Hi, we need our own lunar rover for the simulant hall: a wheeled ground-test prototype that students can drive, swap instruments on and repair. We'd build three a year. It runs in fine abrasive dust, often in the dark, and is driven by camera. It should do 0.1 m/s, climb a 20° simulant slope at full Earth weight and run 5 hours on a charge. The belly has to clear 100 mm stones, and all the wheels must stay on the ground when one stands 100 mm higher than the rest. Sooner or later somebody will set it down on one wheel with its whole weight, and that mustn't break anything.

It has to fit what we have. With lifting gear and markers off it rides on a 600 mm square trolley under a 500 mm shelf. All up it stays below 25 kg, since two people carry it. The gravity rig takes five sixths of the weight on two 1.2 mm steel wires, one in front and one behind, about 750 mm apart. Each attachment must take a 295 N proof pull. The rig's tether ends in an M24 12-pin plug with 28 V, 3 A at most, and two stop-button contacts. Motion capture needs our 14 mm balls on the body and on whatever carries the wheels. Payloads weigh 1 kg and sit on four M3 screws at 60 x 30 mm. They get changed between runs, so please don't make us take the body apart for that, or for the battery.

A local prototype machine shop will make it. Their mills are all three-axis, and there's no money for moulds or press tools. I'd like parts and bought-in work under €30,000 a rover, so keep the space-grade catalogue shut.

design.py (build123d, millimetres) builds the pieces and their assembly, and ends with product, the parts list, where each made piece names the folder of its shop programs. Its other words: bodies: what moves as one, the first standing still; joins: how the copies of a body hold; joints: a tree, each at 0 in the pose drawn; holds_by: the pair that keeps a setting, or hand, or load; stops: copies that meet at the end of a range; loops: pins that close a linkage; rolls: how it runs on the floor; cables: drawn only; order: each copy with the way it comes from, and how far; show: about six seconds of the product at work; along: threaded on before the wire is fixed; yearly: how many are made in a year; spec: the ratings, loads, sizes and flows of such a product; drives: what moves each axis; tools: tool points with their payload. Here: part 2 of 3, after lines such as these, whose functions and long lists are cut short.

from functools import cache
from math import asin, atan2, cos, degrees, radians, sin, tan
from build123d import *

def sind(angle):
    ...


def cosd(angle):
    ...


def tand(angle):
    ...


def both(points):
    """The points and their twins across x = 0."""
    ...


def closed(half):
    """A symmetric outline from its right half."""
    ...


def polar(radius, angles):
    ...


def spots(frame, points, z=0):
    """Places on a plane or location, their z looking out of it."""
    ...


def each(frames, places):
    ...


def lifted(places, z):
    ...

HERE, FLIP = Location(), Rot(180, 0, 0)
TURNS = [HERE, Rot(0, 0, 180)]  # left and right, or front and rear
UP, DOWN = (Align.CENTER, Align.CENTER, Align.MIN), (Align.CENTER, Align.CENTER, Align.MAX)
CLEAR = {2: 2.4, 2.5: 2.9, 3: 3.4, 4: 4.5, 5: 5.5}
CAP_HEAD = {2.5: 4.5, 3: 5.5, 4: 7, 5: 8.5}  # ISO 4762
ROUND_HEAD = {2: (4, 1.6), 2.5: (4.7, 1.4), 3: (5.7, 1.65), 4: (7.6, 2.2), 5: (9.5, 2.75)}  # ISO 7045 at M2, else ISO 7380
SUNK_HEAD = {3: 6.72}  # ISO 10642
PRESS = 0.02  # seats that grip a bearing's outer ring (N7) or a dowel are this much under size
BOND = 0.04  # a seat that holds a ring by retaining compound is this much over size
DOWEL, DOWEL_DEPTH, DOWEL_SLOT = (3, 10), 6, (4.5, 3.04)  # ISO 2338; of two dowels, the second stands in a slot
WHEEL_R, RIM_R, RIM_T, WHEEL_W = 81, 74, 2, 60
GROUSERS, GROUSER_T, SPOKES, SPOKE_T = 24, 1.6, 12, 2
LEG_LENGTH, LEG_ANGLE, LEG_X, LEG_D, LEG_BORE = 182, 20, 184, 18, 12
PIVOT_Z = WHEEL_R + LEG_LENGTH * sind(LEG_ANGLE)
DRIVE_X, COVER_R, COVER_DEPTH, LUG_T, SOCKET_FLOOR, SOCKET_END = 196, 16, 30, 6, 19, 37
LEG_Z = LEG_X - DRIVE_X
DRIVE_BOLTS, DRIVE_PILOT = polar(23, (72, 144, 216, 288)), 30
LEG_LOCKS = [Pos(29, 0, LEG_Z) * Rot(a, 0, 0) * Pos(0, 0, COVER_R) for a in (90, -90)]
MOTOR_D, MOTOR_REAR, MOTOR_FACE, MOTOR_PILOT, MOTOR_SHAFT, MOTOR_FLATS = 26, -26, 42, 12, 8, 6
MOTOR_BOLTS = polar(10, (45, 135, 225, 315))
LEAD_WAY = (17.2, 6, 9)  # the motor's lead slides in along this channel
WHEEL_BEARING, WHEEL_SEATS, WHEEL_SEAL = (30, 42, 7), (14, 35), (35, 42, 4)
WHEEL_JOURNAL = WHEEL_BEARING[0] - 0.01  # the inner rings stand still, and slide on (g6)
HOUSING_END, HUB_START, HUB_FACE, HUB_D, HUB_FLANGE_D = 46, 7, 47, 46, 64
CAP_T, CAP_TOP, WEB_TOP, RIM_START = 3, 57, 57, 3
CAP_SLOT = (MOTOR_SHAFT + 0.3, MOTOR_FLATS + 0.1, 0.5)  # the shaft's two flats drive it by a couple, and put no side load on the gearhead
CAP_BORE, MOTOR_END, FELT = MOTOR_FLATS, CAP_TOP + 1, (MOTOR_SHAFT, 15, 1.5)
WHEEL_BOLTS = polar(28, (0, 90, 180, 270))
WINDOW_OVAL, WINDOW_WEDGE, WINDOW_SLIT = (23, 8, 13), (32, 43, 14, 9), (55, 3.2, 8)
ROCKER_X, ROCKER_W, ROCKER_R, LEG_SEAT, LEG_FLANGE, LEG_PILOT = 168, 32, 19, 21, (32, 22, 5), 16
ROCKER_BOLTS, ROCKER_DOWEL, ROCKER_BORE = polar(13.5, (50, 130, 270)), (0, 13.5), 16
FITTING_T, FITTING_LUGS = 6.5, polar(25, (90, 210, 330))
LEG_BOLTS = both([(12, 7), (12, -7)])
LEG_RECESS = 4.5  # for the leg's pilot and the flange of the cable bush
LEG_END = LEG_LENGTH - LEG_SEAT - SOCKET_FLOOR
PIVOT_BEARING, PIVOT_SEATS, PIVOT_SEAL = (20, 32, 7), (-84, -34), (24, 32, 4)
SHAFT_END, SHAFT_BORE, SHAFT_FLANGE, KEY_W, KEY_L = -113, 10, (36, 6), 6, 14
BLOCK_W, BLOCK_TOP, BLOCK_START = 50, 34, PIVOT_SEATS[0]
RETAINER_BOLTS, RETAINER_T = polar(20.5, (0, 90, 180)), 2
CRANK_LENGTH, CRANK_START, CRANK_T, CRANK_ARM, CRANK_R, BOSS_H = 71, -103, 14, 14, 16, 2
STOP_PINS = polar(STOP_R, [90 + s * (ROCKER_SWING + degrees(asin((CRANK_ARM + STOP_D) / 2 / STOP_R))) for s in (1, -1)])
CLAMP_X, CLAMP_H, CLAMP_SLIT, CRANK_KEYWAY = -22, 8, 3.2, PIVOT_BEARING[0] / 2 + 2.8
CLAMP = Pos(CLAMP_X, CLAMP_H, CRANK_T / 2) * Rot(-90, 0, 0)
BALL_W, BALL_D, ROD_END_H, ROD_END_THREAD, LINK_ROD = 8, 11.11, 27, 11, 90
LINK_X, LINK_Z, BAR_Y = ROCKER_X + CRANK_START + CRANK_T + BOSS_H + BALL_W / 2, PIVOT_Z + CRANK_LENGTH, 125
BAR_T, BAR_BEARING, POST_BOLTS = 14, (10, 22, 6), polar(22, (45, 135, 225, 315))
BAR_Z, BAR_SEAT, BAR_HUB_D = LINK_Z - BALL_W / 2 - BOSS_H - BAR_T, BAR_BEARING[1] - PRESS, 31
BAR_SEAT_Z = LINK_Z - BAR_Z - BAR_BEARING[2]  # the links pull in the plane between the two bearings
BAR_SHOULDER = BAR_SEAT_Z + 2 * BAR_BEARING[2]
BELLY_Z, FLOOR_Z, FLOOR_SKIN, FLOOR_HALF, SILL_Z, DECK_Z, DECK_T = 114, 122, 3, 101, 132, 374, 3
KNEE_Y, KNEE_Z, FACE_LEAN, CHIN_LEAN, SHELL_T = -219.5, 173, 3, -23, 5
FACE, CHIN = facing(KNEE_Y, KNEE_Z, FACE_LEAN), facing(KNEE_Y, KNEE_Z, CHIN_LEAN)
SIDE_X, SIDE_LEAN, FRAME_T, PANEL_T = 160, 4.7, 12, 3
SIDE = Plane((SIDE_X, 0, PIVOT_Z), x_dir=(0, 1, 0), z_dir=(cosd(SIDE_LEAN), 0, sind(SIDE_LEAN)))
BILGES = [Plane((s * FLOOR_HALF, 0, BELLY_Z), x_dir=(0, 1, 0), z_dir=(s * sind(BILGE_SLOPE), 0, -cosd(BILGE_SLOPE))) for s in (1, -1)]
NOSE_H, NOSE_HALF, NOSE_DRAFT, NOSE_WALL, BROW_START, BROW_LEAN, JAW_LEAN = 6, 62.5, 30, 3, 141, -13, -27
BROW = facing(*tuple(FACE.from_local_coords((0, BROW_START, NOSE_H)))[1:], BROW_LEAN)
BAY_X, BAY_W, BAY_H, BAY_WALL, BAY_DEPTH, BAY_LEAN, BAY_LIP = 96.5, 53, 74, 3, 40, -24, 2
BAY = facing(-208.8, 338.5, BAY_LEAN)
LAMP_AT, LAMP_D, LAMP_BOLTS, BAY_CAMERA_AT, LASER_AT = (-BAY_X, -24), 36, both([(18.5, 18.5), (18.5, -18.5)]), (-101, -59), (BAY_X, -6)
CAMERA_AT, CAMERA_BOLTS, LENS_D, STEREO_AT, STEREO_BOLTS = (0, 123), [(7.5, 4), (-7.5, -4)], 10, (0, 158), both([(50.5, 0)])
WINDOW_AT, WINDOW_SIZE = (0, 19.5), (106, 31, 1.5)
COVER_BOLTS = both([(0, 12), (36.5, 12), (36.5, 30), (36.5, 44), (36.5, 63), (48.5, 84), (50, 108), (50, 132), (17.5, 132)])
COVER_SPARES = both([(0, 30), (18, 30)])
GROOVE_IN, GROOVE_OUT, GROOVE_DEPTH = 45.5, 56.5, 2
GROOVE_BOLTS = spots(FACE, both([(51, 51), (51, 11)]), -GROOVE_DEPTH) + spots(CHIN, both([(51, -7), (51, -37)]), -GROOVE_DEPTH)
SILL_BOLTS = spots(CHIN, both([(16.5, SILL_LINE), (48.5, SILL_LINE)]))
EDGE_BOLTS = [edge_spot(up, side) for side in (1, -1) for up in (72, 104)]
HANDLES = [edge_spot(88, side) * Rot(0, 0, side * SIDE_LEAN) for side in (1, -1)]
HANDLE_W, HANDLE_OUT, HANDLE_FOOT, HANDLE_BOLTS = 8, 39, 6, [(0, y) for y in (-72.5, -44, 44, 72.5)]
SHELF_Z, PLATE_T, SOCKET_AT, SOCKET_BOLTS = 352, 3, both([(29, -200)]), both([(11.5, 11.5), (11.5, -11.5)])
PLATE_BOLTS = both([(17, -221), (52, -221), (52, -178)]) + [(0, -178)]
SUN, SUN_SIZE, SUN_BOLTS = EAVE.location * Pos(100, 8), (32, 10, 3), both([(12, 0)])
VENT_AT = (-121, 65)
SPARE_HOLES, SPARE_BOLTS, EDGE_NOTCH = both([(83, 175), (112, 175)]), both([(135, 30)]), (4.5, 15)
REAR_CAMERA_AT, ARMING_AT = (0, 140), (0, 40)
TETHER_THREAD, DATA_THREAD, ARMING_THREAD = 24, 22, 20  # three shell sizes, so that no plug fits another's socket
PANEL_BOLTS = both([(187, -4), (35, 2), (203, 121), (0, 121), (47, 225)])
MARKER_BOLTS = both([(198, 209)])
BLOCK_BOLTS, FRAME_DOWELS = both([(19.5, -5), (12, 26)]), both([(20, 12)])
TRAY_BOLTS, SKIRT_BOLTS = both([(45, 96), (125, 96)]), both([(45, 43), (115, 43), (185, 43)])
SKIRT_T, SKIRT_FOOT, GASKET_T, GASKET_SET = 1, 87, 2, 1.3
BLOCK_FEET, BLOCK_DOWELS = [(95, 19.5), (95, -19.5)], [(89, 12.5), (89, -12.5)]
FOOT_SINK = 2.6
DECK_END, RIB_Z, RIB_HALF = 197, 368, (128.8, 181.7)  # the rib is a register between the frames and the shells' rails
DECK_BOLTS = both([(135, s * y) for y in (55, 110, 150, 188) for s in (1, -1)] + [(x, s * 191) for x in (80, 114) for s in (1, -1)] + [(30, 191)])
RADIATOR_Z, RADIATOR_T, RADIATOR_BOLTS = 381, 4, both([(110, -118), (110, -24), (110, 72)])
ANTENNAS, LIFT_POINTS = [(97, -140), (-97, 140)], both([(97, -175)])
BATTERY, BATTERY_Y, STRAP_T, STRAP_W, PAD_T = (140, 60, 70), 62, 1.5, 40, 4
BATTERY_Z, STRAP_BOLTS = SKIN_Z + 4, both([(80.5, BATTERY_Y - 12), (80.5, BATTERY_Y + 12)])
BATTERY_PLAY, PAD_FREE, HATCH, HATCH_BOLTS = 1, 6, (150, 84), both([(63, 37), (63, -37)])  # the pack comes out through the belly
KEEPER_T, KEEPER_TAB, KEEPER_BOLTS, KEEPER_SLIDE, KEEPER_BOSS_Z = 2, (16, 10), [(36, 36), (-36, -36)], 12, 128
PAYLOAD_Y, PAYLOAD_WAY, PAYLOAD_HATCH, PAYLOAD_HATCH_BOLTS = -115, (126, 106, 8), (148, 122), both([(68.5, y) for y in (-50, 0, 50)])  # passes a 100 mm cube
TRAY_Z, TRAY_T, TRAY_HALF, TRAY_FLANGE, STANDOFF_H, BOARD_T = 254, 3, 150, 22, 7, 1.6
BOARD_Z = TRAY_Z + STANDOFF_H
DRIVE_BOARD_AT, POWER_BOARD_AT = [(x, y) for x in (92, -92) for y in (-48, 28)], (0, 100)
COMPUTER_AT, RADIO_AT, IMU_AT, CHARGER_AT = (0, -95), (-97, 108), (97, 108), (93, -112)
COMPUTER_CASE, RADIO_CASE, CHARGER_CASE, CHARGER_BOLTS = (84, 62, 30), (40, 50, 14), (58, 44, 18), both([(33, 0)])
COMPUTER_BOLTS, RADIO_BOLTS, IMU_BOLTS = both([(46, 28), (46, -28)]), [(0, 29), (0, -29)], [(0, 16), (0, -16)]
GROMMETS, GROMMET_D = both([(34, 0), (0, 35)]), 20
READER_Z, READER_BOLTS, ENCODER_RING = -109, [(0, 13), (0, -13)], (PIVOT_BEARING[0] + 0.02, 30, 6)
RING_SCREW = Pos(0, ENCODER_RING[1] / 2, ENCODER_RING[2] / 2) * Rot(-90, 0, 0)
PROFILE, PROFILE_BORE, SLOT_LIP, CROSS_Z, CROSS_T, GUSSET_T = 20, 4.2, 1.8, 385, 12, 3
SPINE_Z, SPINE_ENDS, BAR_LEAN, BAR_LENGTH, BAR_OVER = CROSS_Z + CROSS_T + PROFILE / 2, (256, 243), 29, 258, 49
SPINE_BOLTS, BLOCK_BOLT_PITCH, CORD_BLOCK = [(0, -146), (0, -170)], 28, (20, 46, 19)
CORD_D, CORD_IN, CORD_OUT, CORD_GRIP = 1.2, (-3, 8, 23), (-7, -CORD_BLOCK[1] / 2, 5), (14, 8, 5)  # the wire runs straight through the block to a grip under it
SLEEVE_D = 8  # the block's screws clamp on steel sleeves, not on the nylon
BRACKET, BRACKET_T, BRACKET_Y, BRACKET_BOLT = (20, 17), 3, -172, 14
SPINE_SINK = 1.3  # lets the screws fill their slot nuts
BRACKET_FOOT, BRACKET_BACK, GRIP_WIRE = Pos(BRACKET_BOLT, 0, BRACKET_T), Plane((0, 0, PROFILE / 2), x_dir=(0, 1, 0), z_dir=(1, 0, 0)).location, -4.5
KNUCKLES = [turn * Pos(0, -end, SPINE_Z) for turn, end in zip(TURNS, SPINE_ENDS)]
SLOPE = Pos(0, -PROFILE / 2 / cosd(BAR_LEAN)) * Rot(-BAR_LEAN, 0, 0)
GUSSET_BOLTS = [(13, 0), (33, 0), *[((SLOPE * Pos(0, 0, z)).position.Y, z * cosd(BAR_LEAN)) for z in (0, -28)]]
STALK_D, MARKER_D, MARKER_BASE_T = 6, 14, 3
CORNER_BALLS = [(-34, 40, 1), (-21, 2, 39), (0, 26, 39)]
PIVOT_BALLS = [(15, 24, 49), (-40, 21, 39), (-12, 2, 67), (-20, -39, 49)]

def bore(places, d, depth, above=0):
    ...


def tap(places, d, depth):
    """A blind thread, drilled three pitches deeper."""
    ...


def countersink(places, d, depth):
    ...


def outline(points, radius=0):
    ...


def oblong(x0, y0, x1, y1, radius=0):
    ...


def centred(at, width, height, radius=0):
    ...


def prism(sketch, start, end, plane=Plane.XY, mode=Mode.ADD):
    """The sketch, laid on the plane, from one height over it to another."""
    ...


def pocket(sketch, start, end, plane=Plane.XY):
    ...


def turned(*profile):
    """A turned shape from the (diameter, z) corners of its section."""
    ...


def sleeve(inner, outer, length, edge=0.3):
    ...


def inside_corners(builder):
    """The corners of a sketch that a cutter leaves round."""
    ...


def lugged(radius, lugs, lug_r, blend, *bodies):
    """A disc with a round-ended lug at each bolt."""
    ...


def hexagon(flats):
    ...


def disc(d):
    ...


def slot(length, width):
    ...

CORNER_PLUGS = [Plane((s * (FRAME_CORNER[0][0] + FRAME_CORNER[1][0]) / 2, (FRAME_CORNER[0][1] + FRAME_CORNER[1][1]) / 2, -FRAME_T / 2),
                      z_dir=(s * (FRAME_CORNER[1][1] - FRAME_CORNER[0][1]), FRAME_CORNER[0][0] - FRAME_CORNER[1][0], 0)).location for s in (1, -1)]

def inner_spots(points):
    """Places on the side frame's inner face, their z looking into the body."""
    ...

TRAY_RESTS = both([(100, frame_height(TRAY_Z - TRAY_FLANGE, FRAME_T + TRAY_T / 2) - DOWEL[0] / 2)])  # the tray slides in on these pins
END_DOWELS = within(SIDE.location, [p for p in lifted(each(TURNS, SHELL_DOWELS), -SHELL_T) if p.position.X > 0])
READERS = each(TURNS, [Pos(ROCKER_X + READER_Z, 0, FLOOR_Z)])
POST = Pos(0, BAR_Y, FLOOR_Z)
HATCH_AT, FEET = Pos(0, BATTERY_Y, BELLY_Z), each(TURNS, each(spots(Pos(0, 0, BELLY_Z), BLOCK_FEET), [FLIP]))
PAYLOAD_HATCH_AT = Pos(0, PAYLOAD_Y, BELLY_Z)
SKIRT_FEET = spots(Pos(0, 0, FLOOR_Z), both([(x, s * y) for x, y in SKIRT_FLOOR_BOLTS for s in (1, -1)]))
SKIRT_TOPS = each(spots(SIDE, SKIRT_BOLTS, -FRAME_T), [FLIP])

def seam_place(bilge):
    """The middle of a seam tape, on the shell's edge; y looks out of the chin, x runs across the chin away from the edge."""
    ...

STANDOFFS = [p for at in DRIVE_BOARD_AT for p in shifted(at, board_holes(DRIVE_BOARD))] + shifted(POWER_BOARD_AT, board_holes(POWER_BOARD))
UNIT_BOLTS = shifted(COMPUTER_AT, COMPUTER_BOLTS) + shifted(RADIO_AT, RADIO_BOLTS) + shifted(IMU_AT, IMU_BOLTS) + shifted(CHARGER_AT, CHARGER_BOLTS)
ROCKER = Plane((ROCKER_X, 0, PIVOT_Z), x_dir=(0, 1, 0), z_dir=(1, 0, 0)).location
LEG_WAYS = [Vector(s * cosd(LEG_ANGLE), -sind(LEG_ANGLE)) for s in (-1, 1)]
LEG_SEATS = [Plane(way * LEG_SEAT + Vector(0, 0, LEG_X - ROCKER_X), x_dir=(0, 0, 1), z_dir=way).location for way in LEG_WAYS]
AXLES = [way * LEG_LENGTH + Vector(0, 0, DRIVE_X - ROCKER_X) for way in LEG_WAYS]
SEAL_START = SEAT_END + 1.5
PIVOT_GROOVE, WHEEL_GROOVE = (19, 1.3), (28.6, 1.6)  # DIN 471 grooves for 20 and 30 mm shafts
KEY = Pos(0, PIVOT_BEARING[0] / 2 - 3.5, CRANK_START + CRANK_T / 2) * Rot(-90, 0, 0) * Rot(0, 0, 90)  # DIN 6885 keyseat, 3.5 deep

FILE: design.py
@cache
def make_rocker_hub():
    half = LEG_FLANGE[1] / 2
    corners = [(LEG_SEAT * cosd(LEG_ANGLE) + v * sind(LEG_ANGLE), v * cosd(LEG_ANGLE) - LEG_SEAT * sind(LEG_ANGLE)) for v in (-half, half)]
    with BuildSketch() as shape:
        Polygon(*closed([(7, -ROCKER_R), *corners, (ROCKER_R * cosd(44), ROCKER_R * sind(44))]), align=None)
        Circle(ROCKER_R)
    with BuildPart() as hub:
        prism(shape.sketch, 0, ROCKER_W)
        top = Pos(0, 0, ROCKER_W)
        bore([top], ROCKER_BORE, ROCKER_W)
        bore(spots(top, ROCKER_BOLTS), CLEAR[4], ROCKER_W)
        bore(each(spots(HERE, [ROCKER_DOWEL]), [FLIP]), 4.02, 8)
        bore(LEG_SEATS, LEG_PILOT, LEG_RECESS)
        bore(LEG_SEATS, LEG_BORE, LEG_SEAT - 4)
        tap(each(LEG_SEATS, spots(HERE, LEG_BOLTS)), 3, 6.5)
    return hub.part


@cache
def make_pivot_end_fitting():
    with BuildPart() as fitting:
        prism(lugged(ROCKER_R, FITTING_LUGS, 4, 3.2), 0, FITTING_T)
        top = Pos(0, 0, FITTING_T)
        bore(spots(top, ROCKER_BOLTS), CLEAR[4], FITTING_T)
        bore(spots(top, ROCKER_BOLTS), 8, 4.2)
        bore(spots(top, FITTING_LUGS), 3, FITTING_T)
    return fitting.part


def leg_section():
    flange, pilot, tube = 37, LEG_PILOT - 0.03, LEG_D - 0.1  # the tube's play is its bond line
    return [(LEG_BORE + 1, -3), (pilot - 1, -3), (pilot, -2.5), (pilot, 0), (flange, 0), (flange, LEG_FLANGE[2]), (tube + 2, LEG_FLANGE[2]), (tube, LEG_FLANGE[2] + 1),
            (tube, LEG_END - 0.5), (tube - 1, LEG_END), (LEG_BORE + 1, LEG_END), (LEG_BORE, LEG_END - 0.5), (LEG_BORE, -2.5)]


@cache
def make_leg():
    with BuildPart() as leg:
        turned(*leg_section())
        prism(centred((0, 0), *LEG_FLANGE[:2], 3), -5, LEG_END, mode=Mode.INTERSECT)
        bore(spots(HERE, LEG_BOLTS, LEG_FLANGE[2]), CLEAR[3], LEG_FLANGE[2])
        lock = LEG_LENGTH - LEG_SEAT - LEG_LOCKS[0].position.X
        bore([Pos(0, 0, lock) * Rot(a, 0, 0) * Pos(0, 0, LEG_D / 2) for a in (90, -90)], 3, 4)
    return leg.part


# Differential
@cache
def make_crank():
    lug, d = CLAMP_X - 5, PIVOT_BEARING[0]
    with BuildSketch() as shape:
        Circle(CRANK_R)
        with Locations((0, CRANK_LENGTH / 2)):
            SlotCenterToCenter(CRANK_LENGTH, CRANK_ARM, rotation=90)
        Rectangle(-lug, 2 * CLAMP_H, align=(Align.MAX, Align.CENTER))
        fillet(inside_corners(shape), 4.5)
    with BuildPart() as crank:
        prism(shape.sketch, 0, CRANK_T)
        with Locations((0, CRANK_LENGTH, CRANK_T)):
            Cylinder(4, BOSS_H, align=UP)
        bore([Pos(0, 0, CRANK_T)], d, CRANK_T)
        pocket(oblong(-KEY_W / 2, 0, KEY_W / 2, CRANK_KEYWAY), 0, CRANK_T)  # DIN 6885 keyway
        pocket(oblong(lug - 1, -CLAMP_SLIT / 2, 0, CLAMP_SLIT / 2), 0, CRANK_T)
        bore([CLAMP], CLEAR[4], CLAMP_H)
        bore([CLAMP], 4, 2 * CLAMP_H)
        bore([Pos(0, CRANK_LENGTH, CRANK_T + BOSS_H)], 5, CRANK_T + BOSS_H)
    return crank.part


@cache
def make_differential_bar():
    top, lip = BAR_SHOULDER + 2, BAR_BEARING[1] - 3
    with BuildPart() as bar:
        prism(outline([(0, -17), (LINK_X + 8, -7), (LINK_X + 8, 7), (0, 17), (-LINK_X - 8, 7), (-LINK_X - 8, -7)], 6), 0, BAR_T)
        with Locations(*both([(LINK_X, 0)])):
            Cylinder(4, BAR_T + BOSS_H, align=UP)
        Cylinder(BAR_HUB_D / 2, top, align=UP)
        with BuildPart(mode=Mode.SUBTRACT):
            turned((0, 0), (BAR_SEAT + 1, 0), (BAR_SEAT + 1, BAR_SEAT_Z - 0.5), (BAR_SEAT, BAR_SEAT_Z), (BAR_SEAT, BAR_SHOULDER), (lip, BAR_SHOULDER), (lip, top), (0, top))
        for side in (1, -1):
            pocket(outline([(side * x, y) for x, y in [(17, -11), (74, -5), (74, 5), (17, 11)]], 4.2), 0, BAR_T - 3)
        bore(spots(HERE, both([(LINK_X, 0)]), BAR_T + BOSS_H), 5, BAR_T + BOSS_H)
    return bar.part


POST_SEAT, POST_FLANGE = BAR_Z + BAR_SEAT_Z - FLOOR_Z, (54, 6)
POST_TOP = POST_SEAT + 2 * BAR_BEARING[2] - 0.1


def post_section():
    d, (flange_d, flange_t) = BAR_BEARING[0], POST_FLANGE
    return [(0, -3), (15, -3), (15.96, -2.5), (15.96, 0), (flange_d, 0), (flange_d, flange_t), (30, flange_t), (24, flange_t + 3), (18, POST_SEAT - 2), (13, POST_SEAT - 2),
            (13, POST_SEAT), (d, POST_SEAT), (d, POST_TOP - 0.5), (d - 1, POST_TOP), (0, POST_TOP)]


@cache
def make_differential_post():
    with BuildPart() as post:
        turned(*post_section())
        tap([Pos(0, 0, POST_TOP)], 4, 9)
        bore(spots(HERE, POST_BOLTS, POST_FLANGE[1]), CLEAR[4], POST_FLANGE[1])
    return post.part


# Wheel drive
def drive_flange(*bodies):
    return lugged(COVER_R + 2.5, DRIVE_BOLTS, 4.5, 3.2, *bodies)


@cache
def make_drive_cover():
    with BuildSketch() as shape:
        Circle(COVER_R)
        Polygon((0, -COVER_R), (SOCKET_END - 4, -COVER_R), (SOCKET_END, 4 - COVER_R), (SOCKET_END, COVER_R - 4), (SOCKET_END - 4, COVER_R), (0, COVER_R), align=None)
    with BuildPart() as cover:
        prism(shape.sketch, -COVER_DEPTH, -LUG_T)
        prism(drive_flange(shape.sketch), -LUG_T, 0)
        bore([HERE], DRIVE_PILOT, 3.5)
        bore([HERE], MOTOR_D + 1, COVER_DEPTH - 2)
        pocket(oblong(0, -LEAD_WAY[1] / 2, LEAD_WAY[0], LEAD_WAY[1] / 2, 2.7), -LEAD_WAY[2], 0)
        mouth = Pos(SOCKET_END, 0, LEG_Z) * Rot(0, 90, 0)
        bore([mouth], LEG_D, SOCKET_END - SOCKET_FLOOR)
        bore([mouth], LEG_BORE, SOCKET_END - 10)
        bore(spots(HERE, DRIVE_BOLTS), CLEAR[4], LUG_T)
        bore(LEG_LOCKS, CLEAR[3], COVER_R - 6)
    return cover.part


def housing_section():
    d, land, clip, inner, pilot = WHEEL_JOURNAL, WHEEL_SEAL[0], WHEEL_SEATS[1] + WHEEL_BEARING[2], MOTOR_D + 0.3, DRIVE_PILOT - 0.03
    return [(inner + 0.6, -3), (pilot - 0.8, -3), (pilot, -2.6), (pilot, 0), (56, 0), (56, LUG_T), (land, LUG_T), (land, WHEEL_SEATS[0] - 3), (d + 3, WHEEL_SEATS[0] - 1),
            (d + 3, WHEEL_SEATS[0]), (d, WHEEL_SEATS[0]), (d, clip), (WHEEL_GROOVE[0], clip), (WHEEL_GROOVE[0], clip + WHEEL_GROOVE[1]), (d, clip + WHEEL_GROOVE[1]),
            (d, HOUSING_END - 0.5), (d - 1, HOUSING_END), (MOTOR_PILOT, HOUSING_END), (MOTOR_PILOT, MOTOR_FACE), (inner, MOTOR_FACE), (inner, -2.7)]


@cache
def make_drive_housing():
    with BuildPart() as housing:
        turned(*housing_section())
        prism(drive_flange(), -5, HOUSING_END, mode=Mode.INTERSECT)
        bore(spots(HERE, DRIVE_BOLTS, LUG_T), 4, LUG_T)
        countersink(spots(HERE, MOTOR_BOLTS, HOUSING_END), 3, HOUSING_END - MOTOR_FACE)
    return housing.part


SEAL_END = HUB_START + WHEEL_SEAL[2] + 0.5


def hub_section():
    """The inner bearing drops through the wider outer seat, and is pressed only into its own; the outer one is bonded."""
    d, seat, wide, flange, step = WHEEL_SEAL[1], WHEEL_BEARING[1] - PRESS, WHEEL_BEARING[1] + BOND, HUB_FACE - 6, WHEEL_SEATS[0] + WHEEL_BEARING[2]
    return [(d + 0.8, HUB_START), (HUB_D - 0.6, HUB_START), (HUB_D, HUB_START + 0.3), (HUB_D, flange - 1), (HUB_D + 2, flange), (HUB_FLANGE_D, flange), (HUB_FLANGE_D, HUB_FACE),
            (wide + 1, HUB_FACE), (wide, HUB_FACE - 0.5), (wide, step + 0.5), (seat, step), (seat, WHEEL_SEATS[0]), (d - 3, WHEEL_SEATS[0]), (d - 3, SEAL_END), (d, SEAL_END), (d, HUB_START + 0.4)]


@cache
def make_wheel_hub():
    with BuildPart() as hub:
        turned(*hub_section())
        bore(spots(HERE, WHEEL_BOLTS, HUB_FACE), 3, 6)
    return hub.part


@cache
def make_wheel_spacer():
    with BuildPart() as spacer:
        add(sleeve(WHEEL_BEARING[1] - 3.5, WHEEL_BEARING[1] - 0.1, WHEEL_SEATS[1] - WHEEL_SEATS[0] - WHEEL_BEARING[2]))
    return spacer.part


def cap_section():
    pilot, rim, top, tip = WHEEL_BEARING[1] - 0.01, HUB_FLANGE_D - 0.06, HUB_FACE + CAP_T, WHEEL_SEATS[1] + WHEEL_BEARING[2] + 0.2
    return [(38.4, tip), (pilot - 0.8, tip), (pilot, tip + 0.4), (pilot, HUB_FACE), (rim, HUB_FACE), (rim, top - 0.5), (rim - 1, top), (44, top), (44, top + 3), (42, top + 4),
            (19, top + 4), (17, CAP_TOP), (CAP_BORE, CAP_TOP), (CAP_BORE, HUB_FACE + 1.5), (CAP_BORE + 3, HUB_FACE), (38.4, HUB_FACE)]


@cache
def make_hub_cap():
    with BuildPart() as cap:
        turned(*cap_section())
        pocket(centred((0, 0), *CAP_SLOT), HUB_FACE, CAP_TOP)
        bore(spots(HERE, WHEEL_BOLTS, HUB_FACE + CAP_T), CLEAR[3], CAP_T)
    return cap.part


def window_planes():
    """Between each two grousers: x runs outward along the axle, z out of the rim."""
    return [Plane((0, 0, 0), x_dir=(0, 0, 1), z_dir=way) for way in polar(1, [(k + 0.5) * 360 / GROUSERS for k in range(GROUSERS)])]


@cache
def make_wheel():
    ring_r, rim_end = 34, RIM_START + WHEEL_W
    with BuildSketch() as tread:
        Circle(RIM_R)
        with PolarLocations(RIM_R - 1, GROUSERS):
            Rectangle(WHEEL_R - RIM_R + 1, GROUSER_T, align=(Align.MIN, Align.CENTER))
        fillet([v for v in tread.vertices() if abs(Vector(v).length - RIM_R) < 0.001], 3.2)
    with BuildSketch() as openings:
        Circle(RIM_R - RIM_T)
        Circle(ring_r, mode=Mode.SUBTRACT)
        with PolarLocations(RIM_R / 2 + 10, SPOKES):
            Rectangle(RIM_R, SPOKE_T, mode=Mode.SUBTRACT)
        fillet(openings.vertices(), 3.2)
    with BuildSketch() as eye:
        Circle(ring_r - 5)
        with Locations(*WHEEL_BOLTS):
            Circle(5, mode=Mode.SUBTRACT)
        fillet(eye.vertices(), 3.2)
    with BuildSketch() as windows:
        with Locations((WINDOW_OVAL[0], 0)):
            RectangleRounded(*WINDOW_OVAL[1:], 3.5)
        z0, z1, wide, narrow = WINDOW_WEDGE
        add(outline([(z0, -wide / 2), (z1, -narrow / 2), (z1, narrow / 2), (z0, wide / 2)], 1.6))
        with Locations((WINDOW_SLIT[0], 0)):
            SlotOverall(WINDOW_SLIT[2], WINDOW_SLIT[1], rotation=90)
    with BuildPart() as wheel:
        prism(tread.sketch, RIM_START, rim_end)
        bore([Pos(0, 0, HUB_FACE)], 2 * (RIM_R - RIM_T), WHEEL_W)
        bore([Pos(0, 0, rim_end)], 2 * (RIM_R - RIM_T), rim_end - WEB_TOP)
        pocket(openings.sketch, HUB_FACE, WEB_TOP)
        pocket(eye.sketch, HUB_FACE, WEB_TOP)
        bore([Pos(0, 0, HUB_FACE + CAP_T)], HUB_FLANGE_D, CAP_T)
        bore(spots(HERE, WHEEL_BOLTS, WEB_TOP), CLEAR[3], WEB_TOP - HUB_FACE)
        bore(spots(HERE, WHEEL_BOLTS, WEB_TOP), 6, 3)
        add([extrude(plane.offset(RIM_R - RIM_T - 1.5) * windows.sketch, 6, dir=plane.z_dir, mode=Mode.PRIVATE) for plane in window_planes()], mode=Mode.SUBTRACT)
    return wheel.part


# Offload frame and markers
def profile_corners():
    """The 20 x 20 slot-5 section."""
    half, lip = PROFILE / 2, PROFILE / 2 - SLOT_LIP
    side = [(-half + 1, half), (-2.6, half), (-2.6, lip), (-6, lip), (-6, 7), (-2.8, 3.7), (2.8, 3.7), (6, 7), (6, lip), (2.6, lip), (2.6, half), (half - 1, half)]
    return [(x * c + y * s, y * c - x * s) for c, s in ((1, 0), (0, 1), (-1, 0), (0, -1)) for x, y in side]


def slotted_bar(start, end):
    prism(outline(profile_corners()), start, end)
    bore([Pos(0, 0, end)], PROFILE_BORE, end - start)


SPINE = Pos(0, 0, SPINE_Z) * Rot(-90, 0, 0)


@cache
def make_spine():
    with BuildPart() as spine:
        slotted_bar(-SPINE_ENDS[0] - PROFILE, SPINE_ENDS[1] + PROFILE)
        for knuckle in KNUCKLES:
            split(bisect_by=Plane(SPINE.inverse() * knuckle * Rot(90 - BAR_LEAN, 0, 0)), keep=Keep.BOTTOM)
    return spine.part


@cache
def make_sloping_bar():
    with BuildPart() as bar:
        slotted_bar(BAR_OVER - BAR_LENGTH, BAR_OVER)
    return bar.part


@cache
def make_gusset():
    with BuildPart() as gusset:
        prism(outline([(-17, 10), (-39, -30), (-22, -39.5), (54, -1), (54, 10)], 1.5), 0, GUSSET_T)
        bore(spots(HERE, GUSSET_BOLTS, GUSSET_T), CLEAR[5], GUSSET_T)
    return gusset.part


@cache
def make_cross_plate():
    x, y = LIFT_POINTS[0]
    with BuildPart() as plate:
        prism(outline(closed([(x + 8, y - 8), (x + 8, y + 7), (34, y + 13), (14, y + 39)]), 6.5), 0, CROSS_T)
        bore(spots(HERE, LIFT_POINTS + SPINE_BOLTS, CROSS_T), CLEAR[5], CROSS_T)
        bore(each(spots(HERE, SPINE_BOLTS), [FLIP]), 10, SPINE_SINK)
        bore(spots(HERE, both([(PROFILE / 2 + BRACKET_BOLT, BRACKET_Y)]), CROSS_T), 5, CROSS_T)
    return plate.part


@cache
def make_frame_spacer():
    with BuildPart() as spacer:
        add(sleeve(CLEAR[5], 15, CROSS_Z - DECK_Z - DECK_T))
    return spacer.part


CORD_BOLTS = [(0, s * BLOCK_BOLT_PITCH / 2) for s in (1, -1)]


@cache
def make_cord_block():
    width, length, height = CORD_BLOCK
    with BuildPart() as block:
        prism(centred((0, 0), width, length, 1.5), 0, height)
        prism(outline([(-8, height), (8, height), (8, height + 16 * tand(BAR_LEAN))]), 1.5 - width / 2, width / 2 - 1.5, Plane.YZ)
        bore(spots(HERE, CORD_BOLTS, height), SLEEVE_D + 0.2, height)
        run = Vector(CORD_IN) - Vector(CORD_OUT)
        mouth = Plane(CORD_IN, z_dir=run).location
        bore([mouth], 2, run.length + 3, 2)
        with Locations(mouth * Pos(0, 0, 1.5)):
            Cone(1, 2.8, 8, align=DOWN, mode=Mode.SUBTRACT)  # a flared mouth, so that the wire bears on no edge
    return block.part


@cache
def make_block_sleeve():
    with BuildPart() as spacer:
        add(sleeve(CLEAR[5], SLEEVE_D, CORD_BLOCK[2], 0.2))
    return spacer.part


def ball_places(root, balls):
    """Each marker ball, its z along its stalk."""
    return [Plane(ball, z_dir=Vector(ball) - Vector(root)).location for ball in balls]


def stalks(root, balls):
    with Locations(root):
        Sphere(STALK_D / 2 + 1.3)
    for place, ball in zip(ball_places(root, balls), balls):
        with Locations(place * Pos(0, 0, -3)):
            Cylinder(STALK_D / 2, (Vector(ball) - Vector(root)).length - 3, align=DOWN)


CORNER_ROOT, PIVOT_ROOT = (-11, 11, 5), (0, 0, 5)


@cache
def make_corner_stalk():
    with BuildPart() as stalk:
        prism(outline([(-16, -5), (5, -5), (5, 8), (-5, 17), (-16, 10)], 2), 0, MARKER_BASE_T)
        stalks(CORNER_ROOT, CORNER_BALLS)
        bore([Pos(0, 0, MARKER_BASE_T)], CLEAR[3], MARKER_BASE_T)
    return stalk.part


@cache
def make_mirrored_corner_stalk():
    with BuildPart() as stalk:
        add(mirror(make_corner_stalk(), Plane.YZ, mode=Mode.PRIVATE))
    return stalk.part


@cache
def make_pivot_stalk():
    with BuildPart() as stalk:
        prism(lugged(ROCKER_R, FITTING_LUGS, 4, 3.2), 0, MARKER_BASE_T)
        stalks(PIVOT_ROOT, PIVOT_BALLS)
        bore(spots(HERE, FITTING_LUGS, MARKER_BASE_T), CLEAR[3], MARKER_BASE_T)
    return stalk.part


POST_BALL = Pos(0, 0, 23)


@cache
def make_marker_post():
    """It is glued over the head of a gusset screw."""
    socket = CAP_HEAD[5] + 0.2
    with BuildPart() as post:
        turned((socket, 0), (socket + 3, 0), (socket + 3, 6), (STALK_D, 8), (STALK_D, POST_BALL.position.Z - 3), (0, POST_BALL.position.Z - 3), (0, 5), (socket, 5))
    return post.part


# Bought parts
def hex_socket(d, top, depth):
    pocket(hexagon(0.8 * d), top - depth, top)


def shank(d, length):
    return [(0, -length), (d - 0.6, -length), (d, 0.3 - length)]


@cache
def make_cap_screw(d, length):
    with BuildPart() as screw:
        turned(*shank(d, length), (d, 0), (CAP_HEAD[d], 0), (CAP_HEAD[d], 0.9 * d), (CAP_HEAD[d] - 0.2 * d, d), (0, d))
        hex_socket(d, d, 0.5 * d)
    return screw.part


@cache
def make_button_screw(d, length):
    head, high = ROUND_HEAD[d]
    with BuildPart() as screw:
        turned(*shank(d, length), (d, 0), (head, 0), (head, 0.2 * high), (0.85 * head, 0.62 * high), (0.55 * head, high), (0, high))
        hex_socket(0.8 * d, high, 0.6 * high)
    return screw.part


@cache
def make_sunk_screw(d, length):
    with BuildPart() as screw:
        turned(*shank(d, length), (d, (d - SUNK_HEAD[d]) / 2), (SUNK_HEAD[d], 0), (0, 0))
        hex_socket(0.8 * d, 0, 0.35 * d)
    return screw.part


@cache
def make_set_screw(d, length):
    with BuildPart() as screw:
        turned(*shank(d, length), (d, 0), (0, 0))
        hex_socket(0.6 * d, 0, 0.6 * d)
    return screw.part


@cache
def make_thin_nut(d, flats):
    with BuildPart() as nut:
        prism(hexagon(flats), 0, d / 2)
        bore([Pos(0, 0, d / 2)], d, d / 2)
    return nut.part


@cache
def make_ring(inner, outer, length):
    with BuildPart() as ring:
        turned((inner, 0), (outer, 0), (outer, length), (inner, length))
    return ring.part


@cache
def make_pin(d, length):
    with BuildPart() as pin:
        turned((0, 0), (0.8 * d, 0), (d, 0.1 * d), (d, length - 0.1 * d), (0.8 * d, length), (0, length))
    return pin.part


@cache
def make_inner_ring(size):
    return sleeve(size[0], size[0] + 3.8, size[2])


@cache
def make_outer_ring(size):
    d, outer, width = size
    with BuildPart() as ring:
        turned((outer - 4, 0), (outer - 0.6, 0), (outer, 0.3), (outer, width - 0.3), (outer - 0.6, width), (outer - 4, width), (outer - 4, width - 0.3), (d + 3.9, width - 0.3), (d + 3.9, 0.3), (outer - 4, 0.3))
    return ring.part


@cache
def make_lip_seal(size):  # the lip as it sits on the shaft, without its spring
    d, outer, width = size[0], size[1] + 0.08, size[2]  # its case is oversize, and pressed in
    with BuildPart() as seal:
        turned((d + 1.5, 0), (outer, 0), (outer, width), (outer - 1.6, width), (outer - 1.6, 1.2), (d + 2.4, 1.2), (d + 1.6, width - 0.4), (d, width - 0.4), (d, width - 1.2))
    return seal.part


@cache
def make_retaining_ring(groove):  # two flat turns, drawn as one
    d, width = groove
    with BuildPart() as ring:
        add(make_ring(d, d + 4.4, width - 0.1))
        pocket(oblong(0, -1, d, 1), 0, width)
    return ring.part


@cache
def make_key():
    with BuildPart() as key:
        prism(slot(KEY_L, KEY_W), 0, KEY_W)
    return key.part


@cache
def make_gearmotor_case():
    with BuildPart() as case:
        turned((0, MOTOR_REAR), (MOTOR_D - 4, MOTOR_REAR), (MOTOR_D - 4, MOTOR_REAR + 4), (MOTOR_D - 1, MOTOR_REAR + 4), (MOTOR_D - 1, 0), (MOTOR_D, 0), (MOTOR_D, MOTOR_FACE),
               (MOTOR_PILOT - 0.02, MOTOR_FACE), (MOTOR_PILOT - 0.02, MOTOR_FACE + 3), (MOTOR_SHAFT + 0.05, MOTOR_FACE + 3), (MOTOR_SHAFT + 0.05, MOTOR_FACE - 12), (0, MOTOR_FACE - 12))
        bore(spots(HERE, MOTOR_BOLTS, MOTOR_FACE), 3, 6)
    return case.part


@cache
def make_gearmotor_shaft():
    d = MOTOR_SHAFT - 0.01
    with BuildPart() as shaft:
        turned((0, MOTOR_FACE - 11.95), (d, MOTOR_FACE - 11.95), (d, MOTOR_END - 0.4), (d - 0.8, MOTOR_END), (0, MOTOR_END))
        for side in (1, -1):
            pocket(oblong(-d, side * MOTOR_FLATS / 2, d, side * d), HUB_FACE - 1, MOTOR_END)
        bore([Pos(0, 0, MOTOR_END)], 3, 9)
    return shaft.part


@cache
def make_rod_end():
    with BuildPart() as body:
        prism(disc(16), -3, 3, Plane.XZ)
        prism(disc(8.8), -ROD_END_H, -6.8)
        prism(hexagon(9), -ROD_END_H, 4 - ROD_END_H)
        bore([Pos(0, 0, ROD_END_THREAD - ROD_END_H)], 5, ROD_END_THREAD)
        Sphere(BALL_D / 2 + 0.03, mode=Mode.SUBTRACT)
    return body.part


@cache
def make_rod_end_ball():
    with BuildPart() as ball:
        Sphere(BALL_D / 2)
        Box(BALL_D, BALL_W, BALL_D, mode=Mode.INTERSECT)
        bore([Rot(90, 0, 0) * Pos(0, 0, BALL_W / 2)], 5, BALL_W)
    return ball.part


@cache
def make_link_rod():
    with BuildPart() as rod:
        turned(*shank(5, LINK_ROD), (5, -0.3), (4.4, 0), (0, 0))
    return rod.part


@cache
def make_encoder_ring():
    with BuildPart() as ring:
        add(make_ring(*ENCODER_RING))
        bore([RING_SCREW], 3, 6)
    return ring.part


@cache
def make_encoder_reader():
    height = PIVOT_Z - FLOOR_Z - 15.5
    with BuildPart() as reader:
        prism(centred((0, 0), 10, 33, 2), 0, 4)
        prism(centred((0, 0), 10, 18), 4, height)
        bore(spots(HERE, READER_BOLTS, 4), CLEAR[2.5], 4)
    return reader.part


@cache
def make_camera():
    with BuildPart() as camera:
        prism(centred((0, 0), 20, 20, 2), -14, 0)
        turned((0, 0), (LENS_D - 0.2, 0), (LENS_D - 0.2, 3.6), (LENS_D - 2, 4.4), (0, 4.4))
        bore(spots(HERE, CAMERA_BOLTS), 2, 5)
    return camera.part


@cache
def make_stereo_camera():
    with BuildPart() as camera:
        prism(centred((0, 0), 108, 16, 2), -3, 0)
        prism(centred((0, 0), 88, 18, 4), -3, 10)
        bore(spots(HERE, both([(14, 0), (34, 0)]), 10), 9, 1)
        bore(spots(HERE, STEREO_BOLTS), CLEAR[2.5], 3)
    return camera.part


@cache
def make_lamp():
    with BuildPart() as lamp:
        prism(centred((0, 0), 44, 44, 3), -4, 0)
        turned((0, -12), (30, -12), (30, 0), (LAMP_D - 0.6, 0), (LAMP_D - 0.6, BAY_WALL), (0, BAY_WALL))
        bore(spots(HERE, LAMP_BOLTS), 2.5, 4)
    return lamp.part


@cache
def make_block(width, length, height, radius):
    with BuildPart() as block:
        prism(centred((0, 0), width, length, radius), 0, height)
    return block.part

@cache
def make_sun_sensor():
    with BuildPart() as sensor:
        add(make_block(*SUN_SIZE, 2))
        pocket(centred((0, 0), 13, 8, 1), SUN_SIZE[2] - 0.6, SUN_SIZE[2])
        bore(spots(HERE, SUN_BOLTS, SUN_SIZE[2]), CLEAR[2], SUN_SIZE[2])
    return sensor.part


def cased_unit(base, case, bolts, fins=0):
    with BuildPart() as unit:
        add([make_block(*base, 2, 3), make_block(*case, 2)])
        for k in range(fins):
            pocket(centred((8 * (k - (fins - 1) / 2), 0), 5, case[1] + 1), case[2] - 8, case[2])
        bore(spots(HERE, bolts, 2), CLEAR[3], 2)
    return unit.part


@cache
def make_computer():
    return cased_unit((100, 64), COMPUTER_CASE, COMPUTER_BOLTS, 9)


@cache
def make_radio():
    return cased_unit((42, 66), RADIO_CASE, RADIO_BOLTS)


@cache
def make_charger():
    return cased_unit((74, 46), CHARGER_CASE, CHARGER_BOLTS)


@cache
def make_battery():
    with BuildPart() as battery:
        add(make_block(*BATTERY, 9))
        chamfer(battery.edges().group_by(Axis.Z)[-1], 2)
    return battery.part


@cache
def make_inertial_unit():
    return cased_unit((26, 40), (24, 24, 14), IMU_BOLTS)


@cache
def make_antenna():
    with BuildPart() as antenna:
        turned((0, -16), (10, -16), (10, 0), (20, 0), (20, 55), (18, 56), (0, 56))
    return antenna.part


@cache
def make_panel_socket(d):
    with BuildPart() as socket:
        prism(centred((0, 0), 30, 30, 3), 0, 3)
        turned((0, -11), (18, -11), (18, 3), (d, 3), (d, 15), (d - 5, 15), (d - 5, 7), (0, 7))
        bore(spots(HERE, SOCKET_BOLTS, 3), CLEAR[3], 3)
    return socket.part


def coupling_ring(d, top):
    """The ring on the socket's thread, and the insert that enters its cup."""
    turned((d, 5.5), (d + 6, 5.5), (d + 6, top - 1), (d + 4, top), (0, top), (0, 7.5), (d - 5.4, 7.5), (d - 5.4, 15), (d, 15))
    with PolarLocations(d / 2 + 3.6, 16):
        with Locations((0, 0, 9)):
            Cylinder(1.4, top, align=UP, mode=Mode.SUBTRACT)


@cache
def make_tether_plug():
    with BuildPart() as plug:
        coupling_ring(TETHER_THREAD, 25)
        turned((0, 25), (27, 25), (27, 32), (23, 32), (23, 36), (27, 36), (27, 54), (24, 58), (17, 60), (0, 60))
        prism(hexagon(26), 37, 50)
    return plug.part


@cache
def make_socket_cap():
    with BuildPart() as cap:
        coupling_ring(DATA_THREAD, 19)
    return cap.part


@cache
def make_arming_plug():
    with BuildPart() as plug:
        coupling_ring(ARMING_THREAD, 19)
        turned((0, 19), (20, 19), (18, 26), (0, 26))
    return plug.part


@cache
def make_grommet():
    with BuildPart() as grommet:
        bore_d, lip, flange = GROMMET_D - 5, GROMMET_D + 2, GROMMET_D + 5
        turned((bore_d, -TRAY_T - 3), (GROMMET_D - 1, -TRAY_T - 3), (lip, -TRAY_T), (GROMMET_D, -TRAY_T), (GROMMET_D, 0), (flange, 0), (flange, 2), (bore_d, 2))
    return grommet.part


@cache
def make_cable_bush():
    with BuildPart() as bush:
        turned((10.5, -9), (LEG_BORE - 0.1, -9), (LEG_BORE - 0.1, 0), (15, 0), (15, 1.2), (10.5, 1.2), (9.5, 0.2), (9.5, -8))
    return bush.part


@cache
def make_slot_nut():
    with BuildPart() as nut:
        prism(outline(closed([(2.7, -3.7), (4, -2.4), (4, 0), (2.4, 0), (2.4, 0.8)])), -4, 7.5, Plane.YZ)
        with Locations((5.9, 0, -3.5)):
            Sphere(1)
        bore([Pos(0, 0, 0.8)], 5, 4.5)
    return nut.part


@cache
def make_corner_bracket():
    leg, width = BRACKET
    with BuildPart() as bracket:
        prism(outline([(0, 0), (leg, 0), (leg, BRACKET_T), (BRACKET_T, leg), (0, leg)]), -width / 2, width / 2, Plane.XZ)
        pocket(oblong(BRACKET_T, 2.5 - width / 2, leg, width / 2 - 2.5), BRACKET_T, leg)
        bore([BRACKET_FOOT, BRACKET_BACK * Pos(0, 0, BRACKET_T)], CLEAR[5], BRACKET_T)
    return bracket.part


@cache
def make_wire_grip():
    with BuildPart() as grip:
        add(make_block(*CORD_GRIP, 2))
        prism(hexagon(5.5), CORD_GRIP[2], CORD_GRIP[2] + 2.5)
        bore([Pos(GRIP_WIRE, 0, CORD_GRIP[2])], CORD_D, CORD_GRIP[2])
    return grip.part


@cache
def make_marker_ball():
    with BuildPart() as ball:
        Sphere(MARKER_D / 2)
        bore([Pos(0, 0, -3)], STALK_D + 0.1, MARKER_D)
    return ball.part


# Where the copies stand
SIDES, ROCKERS = each(TURNS, [SIDE.location]), each(TURNS, [ROCKER])
LEGS = each(ROCKERS, LEG_SEATS)
DRIVES = each(ROCKERS, [Plane(axle, x_dir=-way, z_dir=(0, 0, 1)).location for axle, way in zip(AXLES, LEG_WAYS)])
WHEELS = each(ROCKERS, [Pos(axle) for axle in AXLES])
CRANKS, FITTINGS, BAR = lifted(ROCKERS, CRANK_START), lifted(ROCKERS, ROCKER_W), Pos(0, BAR_Y, BAR_Z)
CRANK_BALLS = each(CRANKS, [Pos(0, CRANK_LENGTH, CRANK_T + BOSS_H + BALL_W / 2)])
BAR_BALLS = spots(Pos(0, BAR_Y, LINK_Z), both([(LINK_X, 0)]))
ROD_ENDS = [Plane(ball.position, x_dir=across, z_dir=(0, way, 0)).location for pair in zip(CRANK_BALLS, BAR_BALLS) for ball, across, way in zip(pair, ((0, 0, 1), (1, 0, 0)), (-1, 1))]
REAR_FACE, DECK_TOP, TRAY_TOP = TURNS[1] * FACE.location, Pos(0, 0, DECK_Z + DECK_T), Pos(0, 0, TRAY_Z)
CAMERAS = [FACE.location * Pos(*CAMERA_AT, NOSE_H - NOSE_WALL), BAY.location * Pos(*BAY_CAMERA_AT, -BAY_WALL), REAR_FACE * Pos(*REAR_CAMERA_AT, -NOSE_WALL)]
LAMP, STEREO = BAY.location * Pos(*LAMP_AT, -BAY_WALL), FACE.location * Pos(*STEREO_AT, -SHELL_T)
SOCKETS = [*spots(HERE, SOCKET_AT, SHELF_Z + PLATE_T), REAR_FACE * Pos(ARMING_AT)]
SLOPES = each(KNUCKLES, [SLOPE])
GUSSETS = each(KNUCKLES, [Plane((x, 0, 0), x_dir=(0, 1, 0), z_dir=(1, 0, 0)).location for x in (PROFILE / 2, -PROFILE / 2 - GUSSET_T)])
GUSSET_SEATS = each(KNUCKLES, [Plane((side * PROFILE / 2, y, z), x_dir=along, z_dir=(side, 0, 0)).location for side in (1, -1)
                               for (y, z), along in zip(GUSSET_BOLTS, [(0, 1, 0)] * 2 + [(0, sind(BAR_LEAN), cosd(BAR_LEAN))] * 2)])
SPINE_SEATS = each(TURNS, each(spots(HERE, SPINE_BOLTS, CROSS_Z + CROSS_T), [FLIP * Rot(0, 0, 90)]))
CORDS = each(SLOPES, [Pos(0, -PROFILE / 2, BAR_OVER - BAR_LENGTH + CORD_BLOCK[1] / 2) * Rot(90, 0, 0)])
CORD_SEATS = each(CORDS, each(spots(HERE, CORD_BOLTS), [Rot(0, 0, 90)]))
GRIPS = each(CORDS, [Pos(CORD_OUT) * Rot(90, 0, 0) * Pos(-GRIP_WIRE, 0)])
BRACKETS = each(TURNS, [Pos(0, BRACKET_Y, CROSS_Z + CROSS_T) * turn * Pos(PROFILE / 2, 0) for turn in TURNS])
BRACKET_SEATS = each(BRACKETS, [BRACKET_BACK])
CORNERS = [each(SIDES, [Pos(*at, PANEL_T)]) for at in reversed(MARKER_BOLTS)]
PIVOT_MARKERS = lifted(FITTINGS, FITTING_T)
MIRRORED_ROOT, *MIRRORED_BALLS = [(-x, y, z) for x, y, z in (CORNER_ROOT, *CORNER_BALLS)]
MARKER_POST = GUSSET_SEATS[14] * Pos(0, 0, GUSSET_T)
BLOCK_ENDS = lifted(ROCKERS, BLOCK_START)
BAR_SEATS = [BAR * Pos(0, 0, BAR_SEAT_Z + k * BAR_BEARING[2]) for k in range(2)]

AT = {
    "Front shell": [HERE], "Rear shell": TURNS[1:], "Floor": [HERE], "Deck": [HERE], "Tray": [HERE], "Battery strap": [HERE], "Battery hatch": [HATCH_AT],
    "Payload hatch": [PAYLOAD_HATCH_AT], "Battery keeper": [Pos(0, BATTERY_Y, BATTERY_Z - KEEPER_T)],
    "Corner gasket": each(TURNS, [Plane.XZ.offset(y).location for y in (BLOCK_W / 2, -BLOCK_W / 2 - GASKET_T)]), "Seam tape": each(TURNS, [seam_place(bilge) for bilge in BILGES]),
    "Hole tape": spots(FACE, both([((SPARE_HOLES[0][0] + SPARE_HOLES[2][0]) / 2, SPARE_HOLES[0][1])])), "Cover tape": spots(FACE, COVER_SPARES[:1], NOSE_H),
    "Vent filter": each(spots(FACE, [VENT_AT], -SHELL_T), [FLIP]),
    "Frame dowel": each(SIDES, spots(HERE, FRAME_DOWELS, -FRAME_T - DOWEL_DEPTH)), "Tray pin": each(SIDES, lifted(inner_spots(TRAY_RESTS), -DOWEL_DEPTH)),
    "Shell dowel": each(SIDES, lifted(END_DOWELS, -DOWEL_DEPTH)),
    "Side frame": SIDES, "Side panel": SIDES, "Corner cover": TURNS, "Mirrored corner cover": TURNS,
    "Front cover": spots(FACE, [(0, 0)], NOSE_H - NOSE_WALL), "Payload plate": [FACE.location],
    "Window": spots(BROW, [WINDOW_AT], -WINDOW_SIZE[2]), "Connector plate": [Pos(0, 0, SHELF_Z)],
    "Handle": each(TURNS, HANDLES), "Radiator": [Pos(0, 0, RADIATOR_Z)], "Thermal spacer": spots(DECK_TOP, RADIATOR_BOLTS),
    "Pivot block": ROCKERS, "Pivot shaft": ROCKERS, "Rocker hub": ROCKERS, "Pivot end fitting": FITTINGS, "Leg": LEGS, "Crank": CRANKS,
    "Bearing retainer": lifted(BLOCK_ENDS, -RETAINER_T), "Pivot spacer": lifted(BLOCK_ENDS, PIVOT_BEARING[2]),
    "Pivot bearing inner ring": each(ROCKERS, [Pos(0, 0, z) for z in PIVOT_SEATS]), "Pivot bearing outer ring": each(ROCKERS, [Pos(0, 0, z) for z in PIVOT_SEATS]),
    "Pivot seal": lifted(ROCKERS, SEAL_START), "Pivot retaining ring": lifted(BLOCK_ENDS, 0.05 - PIVOT_GROOVE[1]),
    "Stop pin": each(BLOCK_ENDS, spots(HERE, STOP_PINS, -12)), "Crank key": each(ROCKERS, [KEY]), "Hub dowel": each(ROCKERS, spots(HERE, [ROCKER_DOWEL], -SHAFT_FLANGE[1])),
    "Block dowel": each(TURNS, spots(HERE, BLOCK_DOWELS, FLOOR_Z - 5)), "Cable bush": lifted(LEGS, -LEG_RECESS),
    "Rocker encoder ring": lifted(ROCKERS, READER_Z - ENCODER_RING[2] / 2), "Rocker encoder reader": READERS,
    "Differential post": [POST], "Differential bar": [BAR], "Bar washer": lifted([BAR], BAR_SHOULDER),
    "Bar bearing inner ring": BAR_SEATS, "Bar bearing outer ring": BAR_SEATS,
    "Rod end": ROD_ENDS, "Crank ball": each(CRANK_BALLS, [Rot(90, 0, 0)]), "Bar ball": each(BAR_BALLS, [Rot(90, 0, 0)]),
    "Link rod": lifted(ROD_ENDS[::2], (LINK_ROD - BAR_Y) / 2), "Link nut": lifted(ROD_ENDS, -ROD_END_H - 2.5),
    "Drive cover": DRIVES, "Drive housing": DRIVES, "Gearmotor": DRIVES, "Gearmotor shaft": WHEELS, "Wheel hub": WHEELS, "Hub cap": WHEELS, "Wheel": WHEELS,
    "Wheel bearing inner ring": each(DRIVES, [Pos(0, 0, z) for z in WHEEL_SEATS]), "Wheel bearing outer ring": each(WHEELS, [Pos(0, 0, z) for z in WHEEL_SEATS]),
    "Wheel spacer": lifted(WHEELS, WHEEL_SEATS[0] + WHEEL_BEARING[2]), "Wheel seal": each(lifted(WHEELS, SEAL_END), [FLIP]),
    "Wheel retaining ring": lifted(DRIVES, WHEEL_SEATS[1] + WHEEL_BEARING[2] + 0.05), "Cap felt": lifted(WHEELS, CAP_TOP), "Cap washer": lifted(WHEELS, MOTOR_END),
    "Battery": [Pos(0, BATTERY_Y, BATTERY_Z)], "Battery pad": [Pos(0, BATTERY_Y, BATTERY_Z + BATTERY[2] + PAD_T - PAD_FREE)],
    "Drive board": [Pos(*at, BOARD_Z) * TURNS[at[0] < 0] for at in DRIVE_BOARD_AT], "Power board": spots(HERE, [POWER_BOARD_AT], BOARD_Z),
    "Standoff": spots(TRAY_TOP, STANDOFFS, -TRAY_T), "Grommet": spots(TRAY_TOP, GROMMETS),
    "Computer": spots(TRAY_TOP, [COMPUTER_AT]), "Radio": spots(TRAY_TOP, [RADIO_AT]), "Inertial unit": spots(TRAY_TOP, [IMU_AT]), "Charger": spots(TRAY_TOP, [CHARGER_AT]),
    "Camera": CAMERAS, "Stereo camera": [STEREO], "Lamp": [LAMP], "Line laser": spots(BAY, [LASER_AT], -BAY_WALL - 12), "Sun sensor": lifted([SUN], -SUN_SIZE[2]),
    "Antenna": spots(DECK_TOP, ANTENNAS), "Antenna nut": each(spots(HERE, ANTENNAS, RIB_Z), [FLIP]),
    "Panel socket": SOCKETS[:1], "Data socket": SOCKETS[1:2], "Arming socket": SOCKETS[2:], "Tether plug": SOCKETS[:1], "Socket cap": SOCKETS[1:2], "Arming plug": SOCKETS[2:],
    "Spine": [SPINE], "Sloping bar": SLOPES, "Gusset": GUSSETS, "Cross plate": lifted(TURNS, CROSS_Z), "Frame spacer": each(TURNS, spots(DECK_TOP, LIFT_POINTS)),
    "Cord block": CORDS, "Block sleeve": CORD_SEATS, "Block washer": lifted(CORD_SEATS, CORD_BLOCK[2]), "Wire grip": GRIPS, "Corner bracket": BRACKETS,
    "Slot nut": lifted(GUSSET_SEATS + SPINE_SEATS + CORD_SEATS + BRACKET_SEATS, -SLOT_LIP),
    "Corner stalk": CORNERS[0], "Mirrored corner stalk": CORNERS[1], "Pivot stalk": PIVOT_MARKERS, "Marker post": [MARKER_POST], "Frame marker ball": [MARKER_POST * POST_BALL],
    "Corner marker ball": each(CORNERS[0], ball_places(CORNER_ROOT, CORNER_BALLS)) + each(CORNERS[1], ball_places(MIRRORED_ROOT, MIRRORED_BALLS)),
    "Pivot marker ball": each(PIVOT_MARKERS, ball_places(PIVOT_ROOT, PIVOT_BALLS)),
}

# Screws, all stainless and thread-locked: standard, thread, length, places
SCREWS = {
    "Shell screw": ("ISO7380", 3, 10, each(TURNS, EDGE_BOLTS) + each(TURNS[1:], SILL_BOLTS)),
    "Sill screw": ("ISO7380", 3, 8, lifted(SILL_BOLTS, -GROOVE_DEPTH)),
    "Groove screw": ("ISO7380", 3, 6, GROOVE_BOLTS),
    "Handle screw": ("ISO4762", 3, 16, each(AT["Handle"], spots(HERE, HANDLE_BOLTS, HANDLE_FOOT))),
    "Cover screw": ("ISO10642", 3, 6, spots(FACE, COVER_BOLTS, NOSE_H)),
    "Blanking screw": ("ISO7380", 3, 5, spots(FACE, SPARE_BOLTS) + each(SIDES, CORNER_PLUGS)),
    "Panel screw": ("ISO7380", 3, 8, each(SIDES, spots(HERE, PANEL_BOLTS, PANEL_T))),
    "Deck screw": ("ISO4762", 3, 8, spots(DECK_TOP, DECK_BOLTS)),
    "Radiator screw": ("ISO4762", 3, 16, spots(HERE, RADIATOR_BOLTS, RADIATOR_Z + RADIATOR_T)),
    "Plate screw": ("ISO7380", 3, 6, spots(HERE, PLATE_BOLTS, SHELF_Z + PLATE_T)),
    "Socket screw": ("ISO7380", 3, 6, each(SOCKETS, spots(HERE, SOCKET_BOLTS, 3))),
    "Skirt screw": ("ISO7380", 3, 6, lifted(SKIRT_FEET + each(TURNS, SKIRT_TOPS), SKIRT_T)),
    "Strap screw": ("ISO7380", 3, 8, spots(HERE, STRAP_BOLTS, FLOOR_Z + STRAP_T)),
    "Tray screw": ("ISO4762", 3, 12, each(SIDES, spots(HERE, TRAY_BOLTS, -3.5))),
    "Board screw": ("ISO7380", 3, 6, spots(HERE, STANDOFFS, BOARD_Z + BOARD_T)),
    "Unit screw": ("ISO7380", 3, 6, spots(TRAY_TOP, UNIT_BOLTS, 2)),
    "Camera screw": ("ISO7045", 2, 6, each(CAMERAS, spots(HERE, CAMERA_BOLTS, NOSE_WALL))),
    "Sun sensor screw": ("ISO7045", 2, 6, spots(SUN, SUN_BOLTS)),
    "Lamp screw": ("ISO7380", 2.5, 6, spots(LAMP, LAMP_BOLTS, BAY_WALL)),
    "Stereo camera screw": ("ISO7380", 2.5, 6, each(spots(STEREO, STEREO_BOLTS, -3), [FLIP])),
    "Reader screw": ("ISO7380", 2.5, 8, each(READERS, spots(HERE, READER_BOLTS, 4))),
    "Block screw": ("ISO4762", 4, 16, each(SIDES, spots(HERE, BLOCK_BOLTS, -4.5))),
    "Foot screw": ("ISO7380", 4, 12, lifted(FEET, -FOOT_SINK)),
    "Hatch screw": ("ISO10642", 3, 8, each(spots(HATCH_AT, HATCH_BOLTS) + spots(PAYLOAD_HATCH_AT, PAYLOAD_HATCH_BOLTS), [FLIP])),
    "Keeper screw": ("ISO7380", 3, 8, each(spots(AT["Battery keeper"][0], KEEPER_BOLTS), [FLIP])),
    "Ring screw": ("ISO4026", 3, 5, each(AT["Rocker encoder ring"], [RING_SCREW])),
    "Retainer screw": ("ISO7380", 3, 6, each(BLOCK_ENDS, each(spots(HERE, RETAINER_BOLTS, -RETAINER_T), [FLIP]))),
    "Post screw": ("ISO4762", 4, 12, spots(POST, POST_BOLTS, POST_FLANGE[1])),
    "Bar screw": ("ISO7380", 4, 8, lifted(AT["Bar washer"], 1)),
    "Crank ball screw": ("ISO4762", 5, 20, lifted(CRANK_BALLS, BALL_W / 2)),
    "Bar ball screw": ("ISO4762", 5, 20, lifted(BAR_BALLS, BALL_W / 2)),
    "Clamp screw": ("ISO4762", 4, 16, each(CRANKS, [CLAMP])),
    "Rocker screw": ("ISO4762", 4, 40, each(FITTINGS, spots(HERE, ROCKER_BOLTS, FITTING_T - 4.2))),
    "Leg screw": ("ISO4762", 3, 10, each(LEGS, spots(HERE, LEG_BOLTS, LEG_FLANGE[2]))),
    "Leg lock screw": ("ISO7380", 3, 10, each(DRIVES, LEG_LOCKS)),
    "Drive screw": ("ISO4762", 4, 12, each(DRIVES, each(spots(HERE, DRIVE_BOLTS, -LUG_T), [FLIP]))),
    "Motor screw": ("ISO10642", 3, 8, each(DRIVES, spots(HERE, MOTOR_BOLTS, HOUSING_END))),
    "Wheel screw": ("ISO4762", 3, 12, each(WHEELS, spots(HERE, WHEEL_BOLTS, WEB_TOP - 3))),
    "Cap screw": ("ISO4762", 3, 8, lifted(AT["Cap washer"], 1)),
    "Corner stalk screw": ("ISO7380", 3, 12, lifted(CORNERS[0] + CORNERS[1], MARKER_BASE_T)),
    "Pivot stalk screw": ("ISO4762", 3, 8, each(PIVOT_MARKERS, spots(HERE, FITTING_LUGS, MARKER_BASE_T))),
    "Lift screw": ("ISO4762", 5, 30, each(AT["Cross plate"], spots(HERE, LIFT_POINTS, CROSS_T))),
    "Spine screw": ("ISO4762", 5, 16, lifted(SPINE_SEATS, CROSS_T - SPINE_SINK)),
    "Gusset screw": ("ISO4762", 5, 8, lifted(GUSSET_SEATS, GUSSET_T)),
    "Cord block screw": ("ISO7380", 5, 25, lifted(CORD_SEATS, CORD_BLOCK[2] + 1)),
    "Bracket screw": ("ISO4762", 5, 8, lifted(BRACKET_SEATS, BRACKET_T)),
    "Bracket foot screw": ("ISO4762", 5, 12, each(BRACKETS, [BRACKET_FOOT])),
}
AT.update({name: places for name, (*_, places) in SCREWS.items()})


def put(name, piece):
    return [place * piece for place in AT[name]]


def screws(name):
    standard, d, length, _ = SCREWS[name]
    return put(name, {"ISO4762": make_cap_screw, "ISO10642": make_sunk_screw, "ISO4026": make_set_screw}.get(standard, make_button_screw)(d, length))
